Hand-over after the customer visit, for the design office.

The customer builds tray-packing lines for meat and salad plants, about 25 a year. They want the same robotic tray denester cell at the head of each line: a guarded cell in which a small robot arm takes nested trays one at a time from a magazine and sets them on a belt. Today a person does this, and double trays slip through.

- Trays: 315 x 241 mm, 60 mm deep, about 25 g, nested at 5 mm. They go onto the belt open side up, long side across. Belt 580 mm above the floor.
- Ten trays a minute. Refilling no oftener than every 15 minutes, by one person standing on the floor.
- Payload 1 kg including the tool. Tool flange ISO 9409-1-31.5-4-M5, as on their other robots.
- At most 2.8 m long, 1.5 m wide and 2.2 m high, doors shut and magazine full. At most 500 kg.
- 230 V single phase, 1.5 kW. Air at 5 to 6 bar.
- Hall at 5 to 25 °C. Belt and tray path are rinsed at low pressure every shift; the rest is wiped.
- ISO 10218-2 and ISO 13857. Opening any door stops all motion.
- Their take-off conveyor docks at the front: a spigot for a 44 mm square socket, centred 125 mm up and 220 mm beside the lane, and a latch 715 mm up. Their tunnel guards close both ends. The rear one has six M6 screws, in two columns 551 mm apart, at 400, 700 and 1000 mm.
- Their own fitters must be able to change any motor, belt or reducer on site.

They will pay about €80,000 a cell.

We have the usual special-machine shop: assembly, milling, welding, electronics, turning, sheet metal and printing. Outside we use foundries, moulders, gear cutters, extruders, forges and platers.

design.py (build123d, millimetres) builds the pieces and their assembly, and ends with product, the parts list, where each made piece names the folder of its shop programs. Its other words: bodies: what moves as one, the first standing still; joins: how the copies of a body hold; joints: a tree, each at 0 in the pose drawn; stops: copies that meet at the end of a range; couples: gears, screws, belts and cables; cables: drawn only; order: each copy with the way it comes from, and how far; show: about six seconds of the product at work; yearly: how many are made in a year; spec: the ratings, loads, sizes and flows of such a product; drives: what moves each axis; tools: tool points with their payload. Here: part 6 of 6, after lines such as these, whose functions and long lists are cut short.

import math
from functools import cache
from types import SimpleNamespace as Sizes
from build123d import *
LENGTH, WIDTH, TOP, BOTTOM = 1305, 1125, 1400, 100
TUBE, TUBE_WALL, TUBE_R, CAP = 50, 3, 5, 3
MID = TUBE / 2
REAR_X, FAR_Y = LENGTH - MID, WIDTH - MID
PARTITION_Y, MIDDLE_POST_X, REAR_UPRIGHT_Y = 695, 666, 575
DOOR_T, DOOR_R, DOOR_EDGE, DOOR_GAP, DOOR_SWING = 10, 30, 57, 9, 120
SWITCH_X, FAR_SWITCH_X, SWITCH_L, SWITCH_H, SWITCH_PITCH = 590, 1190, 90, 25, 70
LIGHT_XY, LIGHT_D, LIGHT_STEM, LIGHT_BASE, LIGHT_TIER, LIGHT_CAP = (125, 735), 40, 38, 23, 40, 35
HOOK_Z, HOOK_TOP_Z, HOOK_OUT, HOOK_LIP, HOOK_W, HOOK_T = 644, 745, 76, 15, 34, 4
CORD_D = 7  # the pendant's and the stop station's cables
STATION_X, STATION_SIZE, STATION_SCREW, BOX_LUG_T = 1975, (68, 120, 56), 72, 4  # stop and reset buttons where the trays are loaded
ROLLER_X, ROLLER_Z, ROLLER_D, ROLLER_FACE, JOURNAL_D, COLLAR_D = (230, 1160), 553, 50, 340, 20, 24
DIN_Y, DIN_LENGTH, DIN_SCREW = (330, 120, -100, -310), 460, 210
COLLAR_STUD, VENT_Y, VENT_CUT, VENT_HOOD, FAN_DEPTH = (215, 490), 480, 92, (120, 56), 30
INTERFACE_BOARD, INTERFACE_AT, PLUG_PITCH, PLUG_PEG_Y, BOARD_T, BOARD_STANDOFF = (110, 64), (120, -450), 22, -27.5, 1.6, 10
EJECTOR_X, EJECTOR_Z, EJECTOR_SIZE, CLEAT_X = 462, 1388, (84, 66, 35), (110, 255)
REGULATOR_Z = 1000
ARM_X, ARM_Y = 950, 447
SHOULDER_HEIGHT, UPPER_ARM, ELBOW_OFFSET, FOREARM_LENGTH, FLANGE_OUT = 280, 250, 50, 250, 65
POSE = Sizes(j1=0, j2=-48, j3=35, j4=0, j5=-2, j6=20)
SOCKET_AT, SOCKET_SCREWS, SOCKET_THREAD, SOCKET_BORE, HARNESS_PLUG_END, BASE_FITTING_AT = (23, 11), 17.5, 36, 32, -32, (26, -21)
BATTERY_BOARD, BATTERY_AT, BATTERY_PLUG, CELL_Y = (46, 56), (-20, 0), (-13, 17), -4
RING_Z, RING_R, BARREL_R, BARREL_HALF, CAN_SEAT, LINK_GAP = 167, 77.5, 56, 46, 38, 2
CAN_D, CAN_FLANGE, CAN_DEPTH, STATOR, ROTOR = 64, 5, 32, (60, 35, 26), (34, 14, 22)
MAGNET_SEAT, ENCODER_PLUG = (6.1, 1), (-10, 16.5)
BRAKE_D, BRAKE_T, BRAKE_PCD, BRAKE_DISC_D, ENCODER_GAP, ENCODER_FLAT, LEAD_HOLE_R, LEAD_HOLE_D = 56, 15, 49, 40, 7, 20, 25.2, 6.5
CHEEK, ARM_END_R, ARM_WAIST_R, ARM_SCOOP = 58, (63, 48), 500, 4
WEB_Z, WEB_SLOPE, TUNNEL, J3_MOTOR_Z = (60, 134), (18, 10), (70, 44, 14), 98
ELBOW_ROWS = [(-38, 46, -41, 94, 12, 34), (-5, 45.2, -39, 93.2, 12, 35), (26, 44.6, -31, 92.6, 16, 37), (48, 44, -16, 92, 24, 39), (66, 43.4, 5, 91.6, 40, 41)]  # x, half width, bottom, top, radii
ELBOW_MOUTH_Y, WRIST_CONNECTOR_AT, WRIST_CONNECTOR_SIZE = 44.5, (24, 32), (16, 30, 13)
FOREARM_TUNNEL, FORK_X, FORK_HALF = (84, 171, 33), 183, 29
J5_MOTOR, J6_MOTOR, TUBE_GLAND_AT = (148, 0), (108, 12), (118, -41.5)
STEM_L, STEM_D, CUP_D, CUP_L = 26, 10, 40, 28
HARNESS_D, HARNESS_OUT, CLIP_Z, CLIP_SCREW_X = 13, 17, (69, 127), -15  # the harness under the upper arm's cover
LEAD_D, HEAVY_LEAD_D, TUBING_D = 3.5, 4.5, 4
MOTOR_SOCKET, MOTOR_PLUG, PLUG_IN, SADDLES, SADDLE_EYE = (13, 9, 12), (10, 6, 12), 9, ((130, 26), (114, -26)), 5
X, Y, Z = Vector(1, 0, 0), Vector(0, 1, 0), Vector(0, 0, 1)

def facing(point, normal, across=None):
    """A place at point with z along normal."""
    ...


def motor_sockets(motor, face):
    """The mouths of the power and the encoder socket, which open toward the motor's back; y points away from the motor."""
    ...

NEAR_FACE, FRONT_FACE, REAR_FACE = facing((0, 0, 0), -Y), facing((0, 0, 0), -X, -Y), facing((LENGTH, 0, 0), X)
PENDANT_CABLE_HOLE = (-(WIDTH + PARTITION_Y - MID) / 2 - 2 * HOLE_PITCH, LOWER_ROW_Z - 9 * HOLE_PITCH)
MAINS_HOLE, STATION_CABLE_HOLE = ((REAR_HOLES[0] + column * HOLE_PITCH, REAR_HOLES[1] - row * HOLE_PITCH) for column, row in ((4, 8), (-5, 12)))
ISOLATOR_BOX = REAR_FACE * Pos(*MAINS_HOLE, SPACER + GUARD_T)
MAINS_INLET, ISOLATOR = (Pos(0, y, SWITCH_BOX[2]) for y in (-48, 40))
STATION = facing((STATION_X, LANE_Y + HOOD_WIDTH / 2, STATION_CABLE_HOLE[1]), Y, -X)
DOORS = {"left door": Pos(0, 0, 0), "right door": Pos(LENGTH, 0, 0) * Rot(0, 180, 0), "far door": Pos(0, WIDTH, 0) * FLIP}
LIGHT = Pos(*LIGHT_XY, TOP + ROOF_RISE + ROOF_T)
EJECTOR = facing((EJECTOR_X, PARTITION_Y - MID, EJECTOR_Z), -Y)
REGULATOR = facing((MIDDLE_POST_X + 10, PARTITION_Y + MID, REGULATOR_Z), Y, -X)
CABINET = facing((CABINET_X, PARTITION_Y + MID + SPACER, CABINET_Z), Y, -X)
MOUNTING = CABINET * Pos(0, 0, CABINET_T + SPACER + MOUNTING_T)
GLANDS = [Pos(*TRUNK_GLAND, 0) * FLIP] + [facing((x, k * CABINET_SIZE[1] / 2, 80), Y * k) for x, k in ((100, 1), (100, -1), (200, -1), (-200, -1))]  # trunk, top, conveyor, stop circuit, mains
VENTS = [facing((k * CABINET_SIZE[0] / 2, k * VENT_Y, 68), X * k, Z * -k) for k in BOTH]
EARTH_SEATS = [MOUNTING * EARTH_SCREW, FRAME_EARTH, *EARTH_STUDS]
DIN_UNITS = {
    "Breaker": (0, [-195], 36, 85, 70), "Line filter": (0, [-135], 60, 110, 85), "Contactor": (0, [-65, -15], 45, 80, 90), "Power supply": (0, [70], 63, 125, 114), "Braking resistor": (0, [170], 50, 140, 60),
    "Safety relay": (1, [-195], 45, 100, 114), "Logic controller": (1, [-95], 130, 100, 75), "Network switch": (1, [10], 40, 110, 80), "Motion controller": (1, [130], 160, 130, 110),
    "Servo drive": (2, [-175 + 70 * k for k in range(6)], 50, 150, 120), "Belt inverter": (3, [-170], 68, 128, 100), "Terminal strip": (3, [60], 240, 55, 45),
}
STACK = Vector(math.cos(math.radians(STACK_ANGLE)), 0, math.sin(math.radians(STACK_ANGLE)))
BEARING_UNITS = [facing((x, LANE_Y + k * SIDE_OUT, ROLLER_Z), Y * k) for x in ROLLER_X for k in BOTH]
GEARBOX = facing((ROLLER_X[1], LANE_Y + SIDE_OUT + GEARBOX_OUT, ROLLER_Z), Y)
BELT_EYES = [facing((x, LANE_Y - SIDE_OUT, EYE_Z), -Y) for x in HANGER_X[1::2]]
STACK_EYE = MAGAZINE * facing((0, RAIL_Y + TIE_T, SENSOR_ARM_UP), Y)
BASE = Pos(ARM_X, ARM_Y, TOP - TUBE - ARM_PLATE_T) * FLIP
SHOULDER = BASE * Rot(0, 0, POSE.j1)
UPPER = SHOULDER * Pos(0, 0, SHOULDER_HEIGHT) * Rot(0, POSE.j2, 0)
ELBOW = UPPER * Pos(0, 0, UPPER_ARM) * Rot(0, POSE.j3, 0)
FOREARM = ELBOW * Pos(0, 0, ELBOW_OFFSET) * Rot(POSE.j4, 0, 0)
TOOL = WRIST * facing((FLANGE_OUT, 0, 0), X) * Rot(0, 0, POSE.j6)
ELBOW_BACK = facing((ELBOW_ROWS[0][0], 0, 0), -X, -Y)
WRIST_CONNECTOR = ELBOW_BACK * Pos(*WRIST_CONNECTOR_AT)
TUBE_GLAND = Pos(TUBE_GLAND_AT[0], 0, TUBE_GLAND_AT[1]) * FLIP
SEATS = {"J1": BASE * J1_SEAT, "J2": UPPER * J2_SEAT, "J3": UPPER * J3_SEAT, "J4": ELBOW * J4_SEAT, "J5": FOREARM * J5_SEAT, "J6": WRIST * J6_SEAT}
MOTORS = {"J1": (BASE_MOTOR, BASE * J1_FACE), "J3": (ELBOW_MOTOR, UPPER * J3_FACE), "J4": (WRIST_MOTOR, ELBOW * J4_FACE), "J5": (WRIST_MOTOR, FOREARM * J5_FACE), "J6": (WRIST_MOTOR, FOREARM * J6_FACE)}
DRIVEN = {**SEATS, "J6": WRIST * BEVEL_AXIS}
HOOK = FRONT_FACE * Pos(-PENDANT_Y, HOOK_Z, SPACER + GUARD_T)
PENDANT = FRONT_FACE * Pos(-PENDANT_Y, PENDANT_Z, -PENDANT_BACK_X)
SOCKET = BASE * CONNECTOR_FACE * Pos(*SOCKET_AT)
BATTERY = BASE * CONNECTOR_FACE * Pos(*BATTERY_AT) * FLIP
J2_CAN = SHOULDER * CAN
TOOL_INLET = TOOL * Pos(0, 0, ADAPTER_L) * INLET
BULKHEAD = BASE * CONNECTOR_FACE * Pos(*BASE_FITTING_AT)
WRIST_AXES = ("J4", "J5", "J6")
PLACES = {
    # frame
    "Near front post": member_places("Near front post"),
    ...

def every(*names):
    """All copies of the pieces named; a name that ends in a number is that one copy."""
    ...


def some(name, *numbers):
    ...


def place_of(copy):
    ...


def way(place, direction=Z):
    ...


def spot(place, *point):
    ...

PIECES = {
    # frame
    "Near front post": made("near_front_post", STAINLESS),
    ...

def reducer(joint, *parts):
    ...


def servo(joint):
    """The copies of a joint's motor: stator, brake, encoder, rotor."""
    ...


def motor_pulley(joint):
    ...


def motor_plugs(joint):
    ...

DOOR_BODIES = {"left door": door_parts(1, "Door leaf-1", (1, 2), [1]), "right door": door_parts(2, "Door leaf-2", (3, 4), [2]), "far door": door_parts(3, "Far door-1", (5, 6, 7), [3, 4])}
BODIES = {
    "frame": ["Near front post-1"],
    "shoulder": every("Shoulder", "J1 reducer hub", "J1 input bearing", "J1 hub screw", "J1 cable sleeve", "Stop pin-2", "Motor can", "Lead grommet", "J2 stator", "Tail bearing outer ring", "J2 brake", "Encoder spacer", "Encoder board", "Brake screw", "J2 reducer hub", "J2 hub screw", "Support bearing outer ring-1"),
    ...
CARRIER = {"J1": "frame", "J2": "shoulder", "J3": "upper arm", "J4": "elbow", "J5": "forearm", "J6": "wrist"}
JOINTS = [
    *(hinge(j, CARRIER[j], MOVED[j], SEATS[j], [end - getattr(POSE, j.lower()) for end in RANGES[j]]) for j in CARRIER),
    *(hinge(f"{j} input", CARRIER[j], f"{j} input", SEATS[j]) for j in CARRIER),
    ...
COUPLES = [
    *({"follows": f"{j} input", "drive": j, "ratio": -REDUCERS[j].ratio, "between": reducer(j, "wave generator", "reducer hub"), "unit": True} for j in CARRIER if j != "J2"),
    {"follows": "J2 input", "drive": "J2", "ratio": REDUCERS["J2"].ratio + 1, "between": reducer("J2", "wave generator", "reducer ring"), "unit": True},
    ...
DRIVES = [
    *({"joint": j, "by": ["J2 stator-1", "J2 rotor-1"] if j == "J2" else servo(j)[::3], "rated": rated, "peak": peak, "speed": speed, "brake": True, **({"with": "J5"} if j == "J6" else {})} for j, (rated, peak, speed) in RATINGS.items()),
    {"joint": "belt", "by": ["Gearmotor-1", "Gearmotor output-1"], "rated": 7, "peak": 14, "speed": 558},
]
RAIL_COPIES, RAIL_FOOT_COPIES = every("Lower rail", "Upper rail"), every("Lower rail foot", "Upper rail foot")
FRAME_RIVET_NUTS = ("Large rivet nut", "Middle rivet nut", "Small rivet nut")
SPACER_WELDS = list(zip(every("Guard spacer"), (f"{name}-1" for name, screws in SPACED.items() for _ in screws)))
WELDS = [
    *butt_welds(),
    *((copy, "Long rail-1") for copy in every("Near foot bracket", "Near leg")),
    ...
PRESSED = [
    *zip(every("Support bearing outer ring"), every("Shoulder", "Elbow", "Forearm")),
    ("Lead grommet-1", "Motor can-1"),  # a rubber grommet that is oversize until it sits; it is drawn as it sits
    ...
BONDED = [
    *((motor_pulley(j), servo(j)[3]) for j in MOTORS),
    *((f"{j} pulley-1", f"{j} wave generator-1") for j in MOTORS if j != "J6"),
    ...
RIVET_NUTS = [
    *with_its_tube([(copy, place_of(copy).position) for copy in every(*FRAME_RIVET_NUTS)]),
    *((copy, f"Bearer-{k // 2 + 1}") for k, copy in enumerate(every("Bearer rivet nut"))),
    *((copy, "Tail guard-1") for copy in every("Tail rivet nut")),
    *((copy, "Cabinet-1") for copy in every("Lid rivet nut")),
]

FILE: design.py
# Screws without a lock nut have a locking patch; stems and passage plugs go in with thread sealant. The magnet in each door's switch holds that door shut.
JOINS = [
    *([*pair, "weld"] for pair in WELDS),
    *([*pair, "press"] for pair in PRESSED),
    *([*pair, "glue"] for pair in BONDED),
    *([*pair, "crimp"] for pair in RIVET_NUTS),
    *([*pair, "snap"] for pair in zip(every("Trunnion bush", "Pendant cable grommet", "Station cable grommet"), every("Trunnion", "Narrow guard", "Rear guard"))),  # the bushes' slits are not drawn
    *([*pair, "snap"] for pair in zip(every("Suction cup"), every("Cup stem"))),
    *([plug, servo(j)[j != "J1"], "snap"] for j in MOTORS for plug in motor_plugs(j)),
    ["Pendant-1", "Pendant hook-1", "rests"],
    *([copy, f"Mounting rail-{DIN_UNITS[name][0] + 1}", "clamp"] for name in DIN_UNITS for copy in every(name)),
]


def put(direction, travel, *names):
    """One step for each name: all its copies come from that side."""
    return [{"put": every(name), "from": list(direction), "travel": travel} for name in names]


def together(direction, travel, *names):
    return [{"put": every(*names), "from": list(direction), "travel": travel}]


def along_axis(*names, travel=60, sense=1):
    """Copies that come in along their own axes, one step for each direction."""
    steps = []
    for name in names:
        sides = {}
        for copy in every(*[name] if isinstance(name, str) else name):
            sides.setdefault(tuple(way(place_of(copy), Z * sense)), []).append(copy)
        steps += [{"put": copies, "from": list(side), "travel": travel} for side, copies in sides.items()]
    return steps


def group(name, first, *steps):
    return [{"group": name, "steps": [{"put": every(*[first] if isinstance(first, str) else first)}, *steps]}]


def with_spacers(name, *steps):
    """A guard or the cabinet on the bench, with its spacers welded on first."""
    return group(name.lower(), name, *along_axis([copy for copy, sheet in SPACER_WELDS if sheet == f"{name}-1"], travel=20, sense=-1), *steps)


def wound(name):
    # A timing belt is looped over its pulleys while the motor is slack, a conveyor belt is spliced in place
    return [{"put": every(name), "in_place": "wound"}]


def bearing(name, number):
    return [f"{name} outer ring-{number}", f"{name} inner ring-{number}"]


def motor_group(joint, plate, screws):
    """Plate and pulley go onto the motor on the bench."""
    out = way(MOTORS[joint][1])
    return group(f"{joint} motor", servo(joint), *put(out, 30, plate), *along_axis(screws, travel=20), *put(out, 20, motor_pulley(joint)))


def wrist_screws(kind, joint):
    k = 2 * WRIST_AXES.index(joint)
    return some(f"Wrist {kind} screw", k + 1, k + 2)


FRAME_ORDER = [
    {"put": every("Near front post")},
    *put(-Y, 60, "Long rail-1"), *put(X, 60, "Near rear post"), *put(Y, 60, "Bottom front rail", "Bottom rear rail", "Far front post", "Far rear post"), *put(-Z, 60, "Long rail-2", "Bottom far rail-1"),
    *put(-Z, 20, *some("Tube cap", 1, 2, 3, 4), "Near foot bracket", "Far foot bracket"), *put(-X, 30, "Docking socket", "Docking lug"), *put(Z, 1400, "Drip pan", "Front upright", "Rear upright", "Middle post"),
    *put(-Y, 60, "Long rail-3", "Door sill"), *put(-X, 60, "Lintel", "Short rail-1"), *put(X, 60, "Rear rail"), *put(Z, 1200, "Cabinet rail-1", "Cabinet rail-2", "Near leg", "Far leg"), *put(X, 60, "Gusset"),
    *put(Z, 60, "Top front rail", "Top rear rail", "Top near rail", "Top far rail", "Near roof beam", "Far roof beam", "Cross beam", "Beam tie", "Short rail-2", "Short rail-3"),
    *along_axis(some("Tube cap", 5, 6, 7, 8), travel=20, sense=-1),
    *along_axis(*FRAME_RIVET_NUTS, travel=25), *put(-Z, 100, "Foot nut"), *put(-Z, 120, "Levelling foot"),
]

# For service the belts of J3 to J6 lie under covers and the battery on the connector plate; for the J1 belt the arm is lowered in its cradle.
# The J1 belt slips over the harness's plug, the J4 belt over the elbow's plug. The leads are threaded with bare crimped contacts, which then click into their plugs.
J2_OUT, J2_IN = way(J2_CAN), way(J2_CAN, -Z)
ARM_ORDER = [
    {"put": every("Base")},
    *together(way(BASE), 40, *reducer("J1")), *along_axis("J1 ring screw", "Stop pin-1", travel=30), *along_axis("J1 cable sleeve", travel=60),
    *group("shoulder", "Shoulder", *along_axis("Stop pin-2", travel=20), *together(J2_IN, 20, *bearing("Support bearing", 1))),
    *put(way(BASE), 30, "@shoulder"), *along_axis("J1 hub screw", travel=180), *put(way(BASE, -Z), 160, "J1 pulley"), *along_axis("J1 pillar", travel=160),
    *motor_group("J1", "J1 motor plate", "J1 motor screw"), *put(way(BASE, -Z), 160, "@J1 motor"), *wound("J1 belt"), *along_axis("J1 plate screw", motor_plugs("J1"), travel=180),
    *group("connector plate", "Connector plate", *along_axis(some("Board standoff", 5, 6), travel=20, sense=-1), *along_axis("Battery board", some("Board screw", 5, 6), "Base socket", "Socket screw", "Bulkhead union", "Bulkhead nut", travel=20), *along_axis("Harness plug", travel=40, sense=-1)),
    *put(way(SOCKET), 30, "Connector gasket", "@connector plate"), *along_axis("Connector screw", travel=20),
    *put(way(UPPER), 140, "Upper arm"), *along_axis("Trunnion-1", some("Trunnion screw", 1, 2, 3, 4), "Trunnion bush-1", travel=30),
    *group("J2 rotor", "Rotor shaft", *put(J2_IN, 60, "J2 rotor"), *together(J2_IN, 30, *bearing("Tail bearing", 1))),
    *group("J2 motor", "Motor can", *along_axis("Lead grommet", travel=12), *put(J2_OUT, 40, "J2 stator"), *put(J2_OUT, 60, "@J2 rotor"), *together(J2_IN, 20, "J2 brake", "J2 brake disc"),
           *put(J2_IN, 20, "Encoder magnet", "Encoder spacer", "Encoder board"), *along_axis("Brake screw", travel=30)),
    *put(J2_OUT, 90, "@J2 motor"), *together(J2_OUT, 40, *reducer("J2")), *along_axis("J2 ring screw", "J2 hub screw", travel=50),
    *group("wrist sleeve", "Wrist sleeve", *together(way(DRIVEN["J6"], -Z), 15, *bearing("Bevel bearing", 1)), *together(way(DRIVEN["J6"]), 15, *bearing("Bevel bearing", 2)),
           *along_axis("Bevel shaft", travel=45), *along_axis("Bevel pinion", travel=15, sense=-1)),
    *group("J6 reducer", reducer("J6"), *put(way(TOOL, -Z), 15, "Bevel wheel")),
    *group("forearm", "Forearm", *put(way(FOREARM, X), 80, "Wrist"), *together(way(SEATS["J5"]), 30, *reducer("J5")), *along_axis("J5 ring screw", "J5 hub screw", travel=30), *put(way(SEATS["J5"]), 15, "J5 pulley"),
           *put(way(DRIVEN["J6"]), 50, "@wrist sleeve"), *along_axis("Sleeve set screw", travel=18), *together(way(DRIVEN["J6"]), 30, *bearing("Support bearing", 3)), *along_axis("Bearing keeper", "Keeper screw", "J6 pulley", travel=25),
           *put(way(TOOL), 40, "@J6 reducer"), *along_axis("J6 ring screw", "Tool flange", "J6 hub screw", "Tool dowel", "Tube gland", travel=30),
           *(step for j, plate in (("J5", "Wrist motor plate-1"), ("J6", "Wrist motor plate-2")) for step in
             (*motor_group(j, plate, wrist_screws("motor", j)), *put(way(MOTORS[j][1]), 95, f"@{j} motor"), *wound(f"{j} belt"), *along_axis(wrist_screws("plate", j), motor_plugs(j), travel=30))),
           *put(way(FOREARM, Y), 20, "Lead saddle-1"), *put(way(FOREARM, -Y), 20, "Lead saddle-2"),
           *along_axis("Forearm gasket", "Forearm cover", "Forearm cover screw", travel=30)),
    *motor_group("J4", "J4 motor plate", wrist_screws("motor", "J4")),
    *group("elbow", "Elbow", *together(way(ELBOW, -Y), 20, *bearing("Support bearing", 2)), *together(way(SEATS["J4"]), 40, *reducer("J4")), *along_axis("J4 ring screw", "J4 cable sleeve", travel=45), *put(way(SEATS["J4"]), 20, "@forearm"),
           *along_axis("J4 hub screw", travel=120), *put(way(SEATS["J4"], -Z), 100, "J4 pulley", "@J4 motor"), *wound("J4 belt"), *along_axis(wrist_screws("plate", "J4"), motor_plugs("J4"), travel=90),
           *together(way(ELBOW, -X), 30, "Elbow socket", "Elbow plug"), *along_axis("Elbow socket screw", "Elbow gasket", "Elbow cap", "Elbow cap screw", travel=50)),
    *put(way(UPPER), 160, "@elbow"), *along_axis("Trunnion-2", some("Trunnion screw", 5, 6, 7, 8), "Trunnion bush-2", travel=30), *together(way(SEATS["J3"]), 35, *reducer("J3")), *along_axis("J3 ring screw", "J3 hub screw", "J3 pulley", travel=40),
    *motor_group("J3", "J3 motor plate", "J3 motor screw"), *put(way(SEATS["J3"]), 130, "@J3 motor"), *wound("J3 belt"), *along_axis("J3 plate screw", motor_plugs("J3"), "Harness clip", "Clip screw", "Upper arm gasket", "Upper arm cover", "Upper cover screw", travel=40),
    *group("tool plate", "Tool plate", *along_axis("Stem insert", "Inlet insert", "Passage plug", "Cup stem", "Suction cup", "Air fitting", travel=20)),
    *put(way(TOOL), 20, "Tool adapter"), *along_axis("Adapter screw", travel=95), *put(way(TOOL), 20, "@tool plate"), *along_axis("Tool screw", travel=40),
]
CONVEYOR_ORDER = [
    {"put": every("Slider bed")},
    *put(-X, 60, "Idler roller"), *put(X, 60, "Drive roller"), *wound("Conveyor belt"), *put(-Y, 40, "Near side"), *put(Y, 110, "Far side"), *along_axis("Bed screw", "Bed nut", travel=20),
    *(step for k in (1, 2, 3, 4) for step in together(way(BEARING_UNITS[k - 1]), 110, f"Bearing housing-{k}", f"Bearing insert-{k}")),
    *along_axis("Unit screw", travel=30), *along_axis("Unit nut", "Bearing set screw", travel=12), *put(Z, 30, "Tray guide-2"), *along_axis(some("Guide screw", 6, 7, 8, 9, 10), travel=20),
    *put(X, 20, "Drive key"),
]


def earth_point(number, *fasteners):
    return along_axis(f"Earth lock washer-{number}", f"Earth lug-{number}", *fasteners, travel=20)


CABINET_ORDER = [
    *earth_point(2, "Earth screw-2"),
    *group("mounting plate", "Mounting plate", *along_axis(some("Board standoff", 1, 2, 3, 4), travel=20, sense=-1), *put(Y, 20, "Interface board"), *along_axis(some("Board screw", 1, 2, 3, 4), "Mounting rail", "Rail screw", "Rail nut", travel=20),
           *earth_point(1, "Earth screw-1", "Earth nut-1"), *put(-X, 500, *DIN_UNITS)),
    *with_spacers("Cabinet", *along_axis("Weld stud-5", "Collar stud", "Lid rivet nut", travel=20), *earth_point(3, "Earth nut-2")),
    *put(Y, 450, "@cabinet"), *along_axis("Cabinet screw", travel=200), *put(Y, 450, "@mounting plate"), *along_axis("Plate nut", travel=200),
    *along_axis("Gland", "Filter fan", "Outlet filter", travel=40), *along_axis("Panel nut", "Vent screw", travel=20),
    *group("lid", "Cabinet lid", *along_axis("Weld stud-6", travel=40), *put(-Y, 40, "Lid gasket"), *earth_point(4, "Earth nut-3")), *put(Y, 60, "@lid"), *along_axis("Lid screw", travel=15),
]
RAIL_GROUPS = [step for rail, foot in zip(RAIL_COPIES, RAIL_FOOT_COPIES) for step in group(rail.lower(), rail, *along_axis(*(copy for copy, other in WELDS if other == rail and "stud" in copy), travel=20), *put(STACK * -1, 20, foot))]
ORDER = [
    *FRAME_ORDER,
    *put(-Z, 30, "Plate spacer"), *group("arm plate", "Arm plate", *along_axis("Foot dowel", travel=20)), *put(-Z, 30, "@arm plate"), *put(Z, 30, "Top plate"), *along_axis("Plate screw", travel=80),
    *(step for k in (1, 2) for step in (*group(f"bearer {k}", f"Bearer-{k}", *along_axis(some("Bearer plate", 2 * k - 1, 2 * k), travel=20, sense=-1)), *put(X, 80, f"@bearer {k}"))), *put(X, 80, "Bearer shim"), *along_axis("Bearer screw", "Bearer rivet nut", travel=30),
    {"group": "conveyor", "steps": CONVEYOR_ORDER}, {"put": ["@conveyor"], "path": [[0, 0, 20], [-LENGTH, 0, 0]]}, *along_axis("Side screw", travel=20),
    *put(Y, 40, "Gearbox spacer"), *together(Y, 70, "Gearmotor", "Gearmotor output"), *along_axis("Gearbox screw", travel=60), {"put": every("Gearbox nut"), "path": [[0, -9, 0], [0, 0, -100], [400, 0, 0]]},
    *group("tail guard", "Tail guard", *along_axis("Tail rivet nut", travel=25)), *put(-Z, 80, "@tail guard"), *along_axis("Tail screw", travel=20),
    {"group": "arm", "steps": ARM_ORDER}, {"put": ["@arm"], "path": [[0, 0, -15], [800, 0, 0]]},
    *({"put": [copy], "path": [[0, 0, -35], [0, math.copysign(100, place_of(copy).position.Y - ARM_Y), 0], [-400, 0, 0]]} for copy in every("Foot washer", "Foot screw")), *along_axis("Trunk plug", travel=30),
    *group("near guide", "Tray guide-1", *put(-Y, 20, "Guide hanger"), *put(Y, 20, "Tray guide-3"), *along_axis(some("Guide screw", 1, 2, 3, 4, 5, 11, 12, 13, 14, 15), some("Photo eye", 1, 2), some("Eye nut", 1, 2), travel=30)), *put(Y, 30, "@near guide"), *along_axis("Hanger screw", travel=20),
    *put(Z, 60, "Ejector", "Ejector screw", "Cable cleat", "Cleat screw"), *along_axis("Air regulator", "Regulator screw", travel=60),
    *CABINET_ORDER,
    *RAIL_GROUPS,
    *group("magazine", "Mouth plate", *along_axis("Retainer", "Retainer screw", travel=20), *put(STACK, 30, *(f"@{rail.lower()}" for rail in RAIL_COPIES)), *along_axis("Star knob", "Cross tie", "Sensor arm", "Tie nut", "Photo eye-3", "Eye nut-3", travel=30)),
    *put(X, 300, "@magazine"), *along_axis("Mouth screw", travel=30),
    *group("hood", "Near hood wall", *put(Y, 50, "Hood frame", "Hood top", "Far hood wall"), *together(Y, 30, "Stop station", "Station stop button", "Reset button"), *along_axis(some("Box screw", 3, 4), some("Box nut", 3, 4), travel=20)),
    *put(X, 100, "@hood"), *along_axis("Hood screw", travel=20),
    *along_axis("Door switch", "Switch screw", travel=40),
    *(step for k, (name, parts) in enumerate(DOOR_BODIES.items(), 1) for step in (
        *group(name, parts[0], *(s for leaf in parts if leaf.startswith("Hinge leaf") for s in together(way(DOORS[name], -Y), 30, leaf, leaf.replace("leaf", "block"))),
               *along_axis(f"Handle-{k}", *([c for c in parts if c.startswith(kind)] for kind in ("Switch key", "Leaf washer", "Leaf screw", "Handle washer", "Handle screw", "Key washer", "Key screw")), travel=30)),
        *put(way(DOORS[name], -Y), 60, f"@{name}"))),
    *along_axis("Hinge screw", travel=30),
    *with_spacers("Side guard"), *with_spacers("Upper guard"), *with_spacers("Narrow guard", *along_axis("Pendant cable grommet", "Pendant hook", "Hook screw", "Hook nut", travel=30)),
    *with_spacers("Rear guard", *along_axis("Station cable grommet", "Isolator box", "Mains inlet", "Isolator", some("Box screw", 1, 2), some("Box nut", 1, 2), travel=40)),
    *put(-Y, 30, "@side guard"), *put(-X, 30, "@upper guard", "@narrow guard"), *put(X, 30, "@rear guard"), *along_axis("Guard screw", travel=30),
    *group("pendant", ["Pendant", "Stop button"]), {"put": ["@pendant"], "path": [[0, 0, HOOK_LIP + 0.5], [-80, 0, 0]]},
    *put(Z, 40, "Roof standoff"),
    *group("roof", "Roof", *together(Z, 30, "Light base", "Green lens", "Amber lens", "Red lens", "Light cap"), *put(-Z, 20, "Light nut")), *put(Z, 40, "@roof"), *along_axis("Roof washer", "Roof screw", travel=50),
]


def corners_in(body, frame, *points):
    return [(body, (frame * Pos(*p)).position) for p in points]


def in_cell(*points):
    return corners_in("frame", Pos(0, 0, 0), *points)


def cable(d, finish, *runs):
    """A cable along the given corners, each bent to a little over three diameters."""
    path = [corner for run in runs for corner in run]
    ways = [(b - a).normalized() for (_, a), (_, b) in zip(path, path[1:])]
    through = [(*path[0], ways[0])]
    for (body, p), u, v in zip(path[1:], ways, ways[1:]):
        r, half = 3.25 * d, math.radians(u.get_angle(v)) / 2
        if half > 0.02:
            through += [(body, p - u * r * math.tan(half), u), (body, p + (v - u).normalized() * (r / math.cos(half) - r), (u + v).normalized()), (body, p + v * r * math.tan(half), v)]
        else:
            through.append((body, p, v))
    through.append((*path[-1], ways[-1]))
    return {"d": d, "finish": finish, "through": [[body, [round(v, 2) for v in p], [round(v, 4) for v in u]] for body, p, u in through]}


def beside(run, angle, spread=4.6):
    """A lead that keeps its place round a run; angle counts from the inside of the run's first bend."""
    ways = [(b - a).normalized() for (_, a), (_, b) in zip(run, run[1:])]
    start = facing((0, 0, 0), ways[0], ways[1] - ways[0] * ways[1].dot(ways[0]))
    off, out = (start * Rot(0, 0, angle) * Pos(spread, 0, 0)).position, []
    for (body, p), u, v in zip(run, ways[:1] + ways, ways + ways[-1:]):
        off -= u * off.dot(u + v) / u.dot(u + v)
        out.append((body, p + off))
        off -= v * off.dot(v)
    return out


def to_plug(joint, k, reach):
    """Straight into a motor's power plug (k = 0) or its encoder plug (k = 1)."""
    return corners_in(CARRIER[joint], motor_sockets(*MOTORS[joint])[k], (0, 0, MOTOR_PLUG[2] + reach), (0, 0, MOTOR_PLUG[2]))


def in_forearm(joint, k, y, shift, reach):
    """Under the motors, through a saddle, and round under the cover into the plug."""
    (x, _), z = SADDLES[y < 0], SADDLE_EYE - FOREARM_TUNNEL[2]
    end = to_plug(joint, k, reach)
    turn = (FOREARM.inverse() * Pos(end[0][1])).position.Y
    return corners_in("forearm", FOREARM, (96, y, -21), (x + shift, y, z), (x + shift, turn, z)) + end

# The arm's harness has no jacket. Its fine-stranded ETFE cores lie loose and greased in open braids, so that they slide on each other as a joint turns.
#   Power lead of J1 and J2: 4 x 0.5 mm2 (1.4 across) for phases and earth, 2 x 0.25 mm2 (1.1 across) for the brake. Of J3 to J6: 6 x 0.25 mm2.
#   Encoder lead: three pairs of 0.1 mm2 (5 V, data, battery) under a served screen.
# It is held at the base's plug, the J1 sleeve's neck, two clips, the elbow's connector and the forearm's saddles. Between these, 230 to 280 of it are free at each joint:
# it turns on the axes of J1 and J4, and at J2 and J3 a bow under the cover opens and closes.
PLUG_BACK, J1_SHIFT, ELBOW_LANE = (BASE.inverse() * SOCKET * Pos(0, 0, HARNESS_PLUG_END)).position, -2.5, -WRIST_CONNECTOR_AT[0]
J2_BOW, J3_BOW = [(0, 0), (-38, 0), (-38, 30), (0, 55)], [(0, 142), (20, 178), (-32, 224), (-32, UPPER_ARM), (0, UPPER_ARM)]
TO_SHOULDER = [*corners_in("frame", BASE, PLUG_BACK, PLUG_BACK + X * 10, (-88, -42, PLUG_BACK.Z), (0, -42, PLUG_BACK.Z), (0, J1_SHIFT, PLUG_BACK.Z)), *corners_in("shoulder", SHOULDER, (0, J1_SHIFT, 198))]
TO_CLIPS = [*TO_SHOULDER, *corners_in("shoulder", SHOULDER, (0, -25.5, 260), (0, -25.5, SHOULDER_HEIGHT)), *corners_in("upper arm", UPPER, *((x, -CHEEK - HARNESS_OUT, z) for x, z in J2_BOW))]
TO_ELBOW = [*TO_CLIPS, *corners_in("upper arm", UPPER, *((x, -CHEEK - HARNESS_OUT, z) for x, z in J3_BOW)), *corners_in("elbow", ELBOW, (0, ELBOW_LANE, 0))]
HARNESS = [*TO_ELBOW, *corners_in("elbow", ELBOW * WRIST_CONNECTOR, (0, 0, ELBOW_ROWS[0][0]), (0, 0, -WRIST_CONNECTOR_SIZE[2]))]
WRIST_HARNESS = [*corners_in("elbow", ELBOW * WRIST_CONNECTOR, (0, 0, WRIST_CONNECTOR_SIZE[2]), (0, 0, 30)), *corners_in("elbow", ELBOW * ELBOW_BACK, (0, ELBOW_OFFSET, 30)), *corners_in("forearm", FOREARM, (77, 0, 0))]
LEAD, TUBING, SIGNAL, POWER, EARTH, SAFETY, BUS = "orange plastic", "blue plastic", "grey plastic", "black rubber", "green plastic", "yellow plastic", "white plastic"
J2_LEAD_Z, BOARD_FACE = SHOULDER_HEIGHT - LEAD_HOLE_R, BOARD_STANDOFF + BOARD_T
# The vacuum tube lies in the harness's middle, and parts at the elbow's connector. Its loop takes up J5, and its two loose turns round the adapter take up J6.
COIL_R, COIL_Z, COIL_STEPS = 46, (10, 36), 16
TOOL_COIL = [("tool", (TOOL * Rot(0, 0, -135 - 45 * k) * Pos(COIL_R, 0, COIL_Z[1] - (COIL_Z[1] - COIL_Z[0]) * k / COIL_STEPS)).position) for k in range(COIL_STEPS, -1, -1)]
ARM_CABLES = [
    # J1, and the battery
    cable(HEAVY_LEAD_D, LEAD, corners_in("frame", BASE, PLUG_BACK + (0, 11, 3), PLUG_BACK + (10, 11, 3)), to_plug("J1", 0, 17)),
    cable(LEAD_D, SIGNAL, corners_in("frame", BASE, PLUG_BACK + (0, 11, -3), PLUG_BACK + (10, 11, -3)), to_plug("J1", 1, 23)),
    cable(2.5, SIGNAL, corners_in("frame", BATTERY, (*BATTERY_PLUG, BOARD_FACE + 3), (*BATTERY_PLUG, 44)), corners_in("frame", SOCKET, (-5, 11, -44), (-5, 11, HARNESS_PLUG_END))),
    # J2: stator, the brake's pair out of the same lead, encoder board
    cable(HEAVY_LEAD_D, LEAD, beside(TO_SHOULDER, 75, 8.7), corners_in("shoulder", SHOULDER, (0, -14, J2_LEAD_Z), (0, CAN_SEAT + CAN_FLANGE - 2 - STATOR[2], J2_LEAD_Z))),
    cable(2.2, LEAD, beside(TO_SHOULDER, 75, 8.7)[-1:], corners_in("shoulder", SHOULDER, (12, -3, 235), (12, -3, J2_LEAD_Z))),
    cable(LEAD_D, SIGNAL, beside(TO_SHOULDER, 105, 8.7), corners_in("shoulder", PLACES["Encoder board"][0], (ENCODER_PLUG[0], 42, BOARD_T + 1.5), (ENCODER_PLUG[0], ENCODER_FLAT, BOARD_T + 1.5))),
    # J3: they leave the harness between the clips
    *(cable(LEAD_D, finish, beside(TO_CLIPS + corners_in("upper arm", UPPER, (0, -CHEEK - HARNESS_OUT, J3_MOTOR_Z + shift)), angle), to_plug("J3", k, 29)) for k, (finish, angle, shift) in enumerate(((LEAD, 157.5, -7), (SIGNAL, 112.5, 7)))),
    # J4: round the motor's back
    *(cable(LEAD_D, finish, beside(TO_ELBOW + corners_in("elbow", ELBOW, (-59, ELBOW_LANE, -8)), angle), to_plug("J4", k, reach)) for k, (finish, angle, reach) in enumerate(((LEAD, 202.5, 18), (SIGNAL, 247.5, 14)))),
    # J5 and J6: to the elbow's connector, and from there through J4
    *(cable(LEAD_D, finish, beside(HARNESS, angle)) for finish, angle in zip((LEAD, LEAD, SIGNAL, SIGNAL), (22.5, 67.5, 292.5, 337.5))),
    cable(LEAD_D, LEAD, beside(WRIST_HARNESS, 45, 3.9), in_forearm("J5", 0, -4, 2, 14)),
    cable(LEAD_D, SIGNAL, beside(WRIST_HARNESS, 315, 3.9), in_forearm("J5", 1, -8, -2, 18)),
    cable(LEAD_D, LEAD, beside(WRIST_HARNESS, 225, 3.9), in_forearm("J6", 0, 4, 2, 18)),
    cable(LEAD_D, SIGNAL, beside(WRIST_HARNESS, 135, 3.9), in_forearm("J6", 1, 8, -2, 14)),
    # Vacuum
    cable(TUBING_D, TUBING, corners_in("frame", BULKHEAD, (0, 0, -14), (0, 0, -36)), HARNESS[2:]),
    cable(TUBING_D, TUBING, WRIST_HARNESS, corners_in("forearm", FOREARM, (95, 0, -20), (TUBE_GLAND_AT[0], 0, -20)),
          corners_in("forearm", FOREARM * TUBE_GLAND, (0, 0, 34), (70, 30, 52), (160, 40, 50)), TOOL_COIL, corners_in("tool", TOOL_INLET, (0, 0, 33), (0, 0, 17))),
]


def lane(rail, side):
    """The wiring lane above or below a rail."""
    return [425, 225, 12, -210, -398][rail + (side < 0)]


def terminal(name, side, number=1, shift=0, layer=0):
    """From a unit's upper or lower terminals to its lane; layer counts the cables that lie behind it there."""
    rail, xs, _, height, depth = DIN_UNITS[name]
    x, z = xs[number - 1] + shift, 0.65 * depth + 4
    return [(x, DIN_Y[rail] + side * 0.465 * height, z), (x, lane(rail, side), z + 7 * layer)]


def wired(a, b, edge=-1):
    """From one end through the lanes to the other; edge is the side of the plate along which it changes lanes."""
    turn = [(edge * (DIN_LENGTH / 2 + 18), end[-1][1], end[-1][2]) for end in (a, b)] if a[-1][1] != b[-1][1] else []
    return corners_in("frame", MOUNTING, *a, *turn, *b[::-1])


def through_drives(d, finish, circuit, source, onward=None):
    """One circuit from its source to drive 1, from each drive to the next, and from drive 6 onward."""
    ends = [source, *(("Servo drive", 1, k, 9 * (circuit - 2), circuit) for k in range(1, 7)), onward]
    return [cable(d, finish, wired(terminal(*a), terminal(*b), 1 if b == onward else -1)) for a, b in zip(ends, ends[1:]) if b]


def board_plug(k):
    x, y = INTERFACE_AT[0] + PLUG_PITCH * (k - 1.5), INTERFACE_AT[1] - INTERFACE_BOARD[1] / 2 + 1
    return [(x, y, 14), (x, y - 40, 14)]


def panel_terminal(place, shift, reach):
    return corners_in("frame", ISOLATOR_BOX * place, (shift, 0, -34), (shift, 0, -34 - reach))


def from_lug(k, reach):
    return corners_in("frame", EARTH_SEATS[k], (16, 0, 3), (reach, 0, 3))


def from_field(d, finish, gland, slot, outside, end, edge=1):
    """A cable from the cell, through a gland at the top or the bottom to its terminal."""
    x, y, _ = (Rot(0, 0, 360 * slot / 7) * Pos(4.6 * (slot < 7), 0, 0)).position
    inside = (MOUNTING.inverse() * CABINET * GLANDS[gland] * Pos(x, y, -32)).position
    return cable(d, finish, outside, corners_in("frame", CABINET * GLANDS[gland], (x, y, 46 + 3 * slot)), wired([tuple(inside)], end, edge))


def tail(gland, x, y, reach):
    """Cores that leave a thick cable where its jacket ends, just inside the gland."""
    return [tuple((MOUNTING.inverse() * CABINET * GLANDS[gland] * Pos(x, y, -z)).position) for z in (10, reach)]


SWITCH_LEAD_Z, UNDER_Z = TOP - TUBE - 10, 172
CLEAT_Y, CLEAT_Z = PARTITION_Y - 35, TOP - 18
OVER_CABINET = [(CLEAT_X[0] - 40, CLEAT_Y, CLEAT_Z), (CLEAT_X[0] - 40, CLEAT_Y, TOP + 14), (CLEAT_X[0] - 40, 811, TOP + 14)]


def under_top_rails(y):
    return [(75, y, SWITCH_LEAD_Z), (75, CLEAT_Y - 20, SWITCH_LEAD_Z), (310, CLEAT_Y - 20, SWITCH_LEAD_Z), (310, CLEAT_Y, CLEAT_Z)]


# 4.8 m of the pendant's cable hang in a hank on the hook behind it, and reach to all three doors
HANK = [corner for out in (22.4, 15.2, 8) for wide in (0, 7.2, 14.4) for corner in corners_in("frame", HOOK, (-27 - wide, -190 - wide, out), (-27 - wide, 8 + wide, out), (27 + wide, 8 + wide, out), (27 + wide, -190 - wide, out))]
PENDANT_CORD = [*corners_in("frame", PENDANT, (-80, -115, 20), (-80, -142, 20), (-27, -142, -3.6)), *HANK[1:-1], *corners_in("frame", HOOK, (41.4, PENDANT_CABLE_HOLE[1] - HOOK_Z, 8)),
                *corners_in("frame", FRONT_FACE * Pos(*PENDANT_CABLE_HOLE), (0, 0, 50), (0, 0, -20), (0, -193, -20))]
STATION_CORD = [*corners_in("frame", STATION, (STATION_SIZE[0] / 2 + 20, 0, STATION_SIZE[2] / 2), (80, 0, STATION_SIZE[2] / 2), (140, 0, 5), (540, 0, 5)),
                *corners_in("frame", REAR_FACE * Pos(*STATION_CABLE_HOLE), (0, 0, 50), (0, 0, -68), (0, -694, -68), (66, -694, -68)), *in_cell((146, 740, 152))]
FIELD_CABLES = [
    cable(10, POWER, corners_in("frame", ISOLATOR_BOX, (0, 0, 8), (0, 0, -70)), in_cell((1249, 1069, 900), (1249, 1069, 130), (1249, 726, 130), (545, 726, 130)), corners_in("frame", CABINET * GLANDS[4], (0, 0, 82), (0, 0, -10))),
    cable(16, POWER, corners_in("frame", SOCKET, (0, 0, 175), (0, 0, 296)), corners_in("frame", CABINET * GLANDS[0], (0, 0, 90), (0, 0, -10))),
    cable(4, TUBING, corners_in("frame", EJECTOR, (EJECTOR_SIZE[0] / 2 + 12, -14, EJECTOR_SIZE[2] / 2), (80, -14, EJECTOR_SIZE[2] / 2), (80, -80, EJECTOR_SIZE[2] / 2)), corners_in("frame", BULKHEAD, (0, 0, 254), (0, 0, 12))),
    cable(6, TUBING, corners_in("frame", REGULATOR, (-36, 20, 25), (-36, TOP + 12 - REGULATOR_Z, 50)), corners_in("frame", EJECTOR, (34, 24, -100), (34, 24, -58))),
    from_field(4, SIGNAL, 1, 0, corners_in("frame", LIGHT, (0, 0, LIGHT_STEM), (0, 0, -40)), board_plug(0)),
    from_field(4, SIGNAL, 1, 1, corners_in("frame", EJECTOR, (-34, 24, -58), (-34, 24, -100)), board_plug(1)),
    from_field(4, SIGNAL, 1, 2, corners_in("frame", REGULATOR, (22, 20, 25), (22, TOP - REGULATOR_Z - 10, 91)), board_plug(2)),
    from_field(4, SIGNAL, 1, 3, in_cell((SWITCH_X, MID + 12, SWITCH_LEAD_Z), (SWITCH_X, 60, SWITCH_LEAD_Z), *under_top_rails(60), *OVER_CABINET), terminal("Safety relay", 1, shift=-12)),
    from_field(4, SIGNAL, 1, 4, in_cell((LENGTH - SWITCH_X, MID + 12, SWITCH_LEAD_Z), (LENGTH - SWITCH_X, 66, SWITCH_LEAD_Z), *under_top_rails(66), *OVER_CABINET), terminal("Safety relay", 1, shift=-4)),
    from_field(4, SIGNAL, 1, 5, in_cell((FAR_SWITCH_X, FAR_Y - 12, SWITCH_LEAD_Z), (FAR_SWITCH_X, WIDTH - 60, SWITCH_LEAD_Z), (245, WIDTH - 60, SWITCH_LEAD_Z), (245, WIDTH - 60, TOP - 2)), terminal("Safety relay", 1, shift=4)),
    from_field(4, SIGNAL, 1, 6, corners_in("frame", STACK_EYE, (0, 0, 26), (0, 0, 42)) + in_cell((LENGTH + 20, 340, TOP + 16), (LENGTH - 80, 340, TOP + 16), (LENGTH - 80, 811, TOP + 16)), terminal("Logic controller", 1, shift=-20)),
    *(from_field(4, SIGNAL, 2, k, corners_in("frame", eye, (0, 0, 26), (0, 0, 52), (0, -190, 52), (0, -190, -470)) + in_cell((eye.position.X, 620, UNDER_Z - 10), (eye.position.X, 811, UNDER_Z - 10), (330, 811, UNDER_Z - 10)), terminal("Logic controller", -1, shift=20 * k)) for k, eye in enumerate(BELT_EYES)),
    from_field(6, POWER, 2, 3, corners_in("frame", GEARBOX, (30, 206, 40), (30, ROLLER_Z - UNDER_Z, 40)) + in_cell((ROLLER_X[1] + 30, 790, UNDER_Z), (400, 790, UNDER_Z)), terminal("Belt inverter", -1)),
    from_field(4, SIGNAL, 3, 0, in_cell((FAR_SWITCH_X, FAR_Y - 12, UNDER_Z - 12), (FAR_SWITCH_X, WIDTH - 60, UNDER_Z - 12), (140, WIDTH - 60, UNDER_Z - 12)), terminal("Safety relay", -1, 1, -16), -1),
    from_field(CORD_D, POWER, 3, 2, PENDANT_CORD, terminal("Safety relay", -1, 1, -6, 1), -1),
    from_field(CORD_D, SIGNAL, 3, 5, STATION_CORD, terminal("Safety relay", -1, 1, 3, 2), -1),
]
CHAIN = [("Motion controller", "Network switch"), ("Network switch", "Logic controller")]
CABINET_CABLES = [
    # The trunk's power and encoder leads, to each drive
    *(cable(d, finish, wired(tail(0, x, 2 * k - 5, 48 + 5 * k), terminal("Servo drive", -1, k + 1, 4 * x))) for k in range(6) for d, finish, x in ((HEAVY_LEAD_D, LEAD, -2.5), (LEAD_D, SIGNAL, 2.5))),
    # Mains: inlet to isolator, and by the supply cable to the breaker
    cable(5, POWER, panel_terminal(MAINS_INLET, -6, 22), panel_terminal(ISOLATOR, -6, 22)[::-1]),
    cable(5, POWER, panel_terminal(ISOLATOR, 4, 18), corners_in("frame", ISOLATOR_BOX, (0, 2, 28), (0, 2, 8))),
    cable(5, POWER, wired(tail(4, -2, 0, 40), terminal("Breaker", 1))),
    # Earth
    cable(3, EARTH, panel_terminal(MAINS_INLET, 4, 18), corners_in("frame", ISOLATOR_BOX, (0, -3, 28), (0, -3, 8))),
    cable(3, EARTH, corners_in("frame", MOUNTING, *tail(4, 3, 0, 60), *terminal("Terminal strip", -1, shift=-100)[::-1])),
    cable(3, EARTH, from_lug(0, 40), corners_in("frame", MOUNTING, *terminal("Terminal strip", -1, shift=-40)[::-1])),
    from_field(3, EARTH, 2, 7, from_lug(1, 40) + in_cell((MIDDLE_POST_X - 70, 811, UNDER_Z - 16), (330, 811, UNDER_Z - 16)), terminal("Terminal strip", -1, shift=-10)),
    cable(3, EARTH, from_lug(2, 40), corners_in("frame", MOUNTING, *terminal("Terminal strip", -1, shift=60)[::-1])),
    cable(3, EARTH, from_lug(3, 40), corners_in("frame", CABINET, (-60, -540, 140), (-150, -540, 125), (-150, -440, 110)), corners_in("frame", MOUNTING, *terminal("Terminal strip", -1, shift=-85)[::-1])),  # slack, to set the lid aside
    # 230 V, as far as the second contactor
    *(cable(5, POWER, wired(terminal(*a), terminal(*b))) for a, b in [
        (("Breaker", -1), ("Line filter", -1)), (("Line filter", 1), ("Contactor", 1)), (("Line filter", 1, 1, 15), ("Power supply", 1)), (("Contactor", -1), ("Contactor", -1, 2))]),
    # Five circuits reach all six drives
    *through_drives(5, POWER, 0, ("Contactor", 1, 2), ("Belt inverter", 1)),  # 230 V
    *through_drives(5, LEAD, 1, ("Braking resistor", -1)),  # the resistor on the chopper of drive 1, then the common DC link
    *through_drives(4, SIGNAL, 2, ("Power supply", -1, 1, 15)),  # 24 V for logic and brakes
    *through_drives(4, SAFETY, 3, ("Safety relay", 1, 1, 16, 1), ("Belt inverter", 1, 1, -20)),  # safe torque off, two channels
    *through_drives(4, BUS, 4, ("Motion controller", -1, 1, -30, 5)),  # field bus
    # Stop circuit: the contactors' coils and feedback contacts; stop and enable signals to the motion controller; the terminals of the tunnel guards' interlocks
    *(cable(4, SAFETY, wired(terminal("Safety relay", 1, 1, 12), terminal("Contactor", -1, k, -12))) for k in (1, 2)),
    cable(4, SAFETY, wired(terminal("Safety relay", 1, 1, 8, 2), terminal("Motion controller", 1, 1, -50, 2))),
    cable(4, SAFETY, wired(terminal("Terminal strip", 1, 1, -110), terminal("Safety relay", -1, 1, 10, 3))),
    # The pendant's data and supply pairs go on to the motion controller
    cable(4, BUS, wired(terminal("Safety relay", -1, 1, -6, 6), terminal("Motion controller", -1, 1, 30, 6))),
    *(cable(4, BUS, wired(terminal(a, -1, 1, -12), terminal(b, -1, 1, 12))) for a, b in CHAIN),
    # 24 V, the safety relay's state to the logic controller, and the belt's run signal
    *(cable(4, SIGNAL, wired(terminal(*a), terminal(*b))) for a, b in [
        (("Power supply", -1), ("Motion controller", 1)), (("Power supply", -1, 1, -15), ("Terminal strip", 1)), (("Power supply", -1, 1, -8, 1), ("Safety relay", 1, 1, -16, 1)), (("Power supply", -1, 1, -22), ("Network switch", 1)),
        (("Logic controller", -1, 1, -40), ("Terminal strip", 1, 1, -60)), (("Logic controller", -1, 1, -12), ("Safety relay", -1, 1, 16)), (("Terminal strip", 1, 1, -90), ("Belt inverter", 1, 1, 20))]),
    *(cable(2, finish, corners_in("frame", CABINET * VENTS[0], (43, 30 + k, -FAN_DEPTH), (43, 30 + k, -FAN_DEPTH - 40)), corners_in("frame", MOUNTING, *terminal("Terminal strip", -1, shift=-108 - k)[::-1]))
      for k, finish in ((0, "red plastic"), (4, "black plastic"))),  # the fan's two leads
    cable(4, SIGNAL, wired(terminal("Terminal strip", -1, shift=100), board_plug(3), 1)),
]
# Taught points: the six axes as the controller counts them. The cups go into the lowest tray and take its floor. A straight pull of 10 takes its rim
# past all four spring fingers (76 N, of the 170 N that the cups hold); a tilt of 5 degrees about one side of the rim then lets air in between the trays.
# The tray then passes under the elbow and the upper guide, and is set upright on the belts with its long side across the lane.
TAUGHT = {
    "before the stack": (36.8, 32.2, 42.9, 44.8, -44.7, 32.4), "on the tray": (28.8, 49.5, 25, 36, -42.8, 34.1), "pulled straight": (29.6, 47.5, 27.4, 36.6, -43.3, 34.2), "peeled": (28.1, 44.2, 32.3, 26.8, -43.9, 41.1), "drawn out": (39.2, 27.9, 46.4, 48.3, -44.6, 30.9),
    "turning": (41.3, 1.6, 50.6, 36.9, -85.2, 21), "upright": (40.3, -12.3, 35.2, 0, -112.9, 4.7), "passing": (85.3, -32, 45.3, 0, -103.3, -40.3), "swung round": (134.5, -19.1, 37.9, 0, -108.8, -89.5),
    "over the belt": (151.4, 10.4, 10.6, 0, -111, -106.4), "on the belt": (150.5, 10.1, -1, 0, -99.1, -105.5),
    "in the datum holes": (21.2, 43.7, -8.5, 92.1, -17.5, -35),  # the counts are set to these angles after a belt, a motor or the battery is changed
}


def go_to(point, seconds, **more):
    return {"move": {**{j: round(angle - getattr(POSE, j.lower()), 1) for j, angle in zip(CARRIER, TAUGHT[point])}, **more}, "seconds": seconds}


SHOW = [
    go_to("turning", 0.6), go_to("before the stack", 0.4), go_to("on the tray", 0.4), go_to("pulled straight", 0.1), go_to("peeled", 0.2), go_to("drawn out", 0.4), go_to("turning", 0.3), go_to("upright", 0.3), go_to("passing", 0.3), go_to("swung round", 0.2), go_to("over the belt", 0.3),
    go_to("on the belt", 0.3), go_to("over the belt", 0.3), go_to("passing", 0.4, belt=-220), go_to("upright", 0.3, belt=-385), {"move": {**dict.fromkeys(CARRIER, 0), "belt": -660}, "seconds": 0.5},
    {"move": {"left door": 70, "right door": 70}, "seconds": 0.9},
]

# Rails.
#   230 V, 16 A: mains inlet and isolator outside the rear guard, breaker, line filter; from there to the 24 V supply, and through both contactors to all six drives and the inverter.
#   325 V DC link: common to the six drives, so that what any axis gives back goes to the others or to the braking resistor on drive 1.
#   24 V, 10 A: from the supply to controllers, switch, safety relay, all six drives' logic and brake outputs, terminal strip, fan and interface board; 7.5 A in all.
#   5 V, 0.2 A: from each servo drive to its encoder; 3 V from the battery board in the base, spliced in behind the harness's plug, keeps the turn counters running.
#   Earth: from the inlet to the terminal strip, and on by a wire each to mounting plate, cabinet, lid and frame; each motor has an earth core in its lead.
# Loads.
#   J1 and J2 (400 W, 2.8 A, 8.5 A peak), J3 (150 W, 1.3 A, 3.9 A peak), J4 to J6 (50 W, 0.6 A, 1.8 A peak): servo drives 1 to 6, on the motion controller's field bus.
#     Trunk cable and base socket have 56 ways: 18 phases, 12 for the brakes (24 V, 0.3 A), 24 for the encoders, earth and screen. Then each motor has a power and an encoder lead.
#   Belt gear motor (90 W, 0.7 A): inverter, through the conveyor's gland.
#   Stack light, ejector valves and dump valve (24 V, 0.15 A each at most): interface board, switched by the logic controller; vacuum and pressure switch return in the same cables.
#   Filter fan (24 V, 0.2 A): terminal strip.
#   Four door switches, the pendant's stop button and enabling switch, the station's stop button and the two tunnel guards: two channels each, straight into the safety relay.
#     It drops both contactors and the safe torque off of every drive; the brakes then close. The station's reset button restarts it.
# Cable ties, the harness's braids and the cabinet's wire ducts are not drawn
CABLES = ARM_CABLES + FIELD_CABLES + CABINET_CABLES

# The front opening and the hood stay open for the line's own conveyors. Their tunnel guards belong to the line; the rear one bolts to the hood frame's six threads
# and closes the hood's end and underside. The safety relay does not release the drives until both guards' interlocks are made.
product = {
    "name": "Robotic tray denester cell",
    "yearly": 25,
    "pieces": PIECES,
    "bodies": BODIES,
    "joins": JOINS,
    "joints": JOINTS,
    "couples": COUPLES,
    "drives": DRIVES,
    "stops": [{"joint": d, "at": DOOR_SWING, "between": [DOOR_BODIES[d][0], f"Hinge block-{2 * k + 1}"]} for k, d in enumerate(DOORS)],
    "tools": [{"on": "Tool flange-1", "at": spot(TOOL), "payload_kg": 1}],
    "cables": CABLES,
    "order": ORDER,
    "show": SHOW,
    "spec": {
        "grams": 450000,
        "volts": 230,
        "watts": 1500,
        "mates": [["Tool flange-1", "PCD 31.5"]],
        "flows": [{"of": "air", "bar": 0.6, "in": spot(place, 0, 0, CUP_L - 8), "out": spot(TOOL_INLET, 0, 0, 10), "bore": 2} for place in PLACES["Suction cup"]],
    },
}
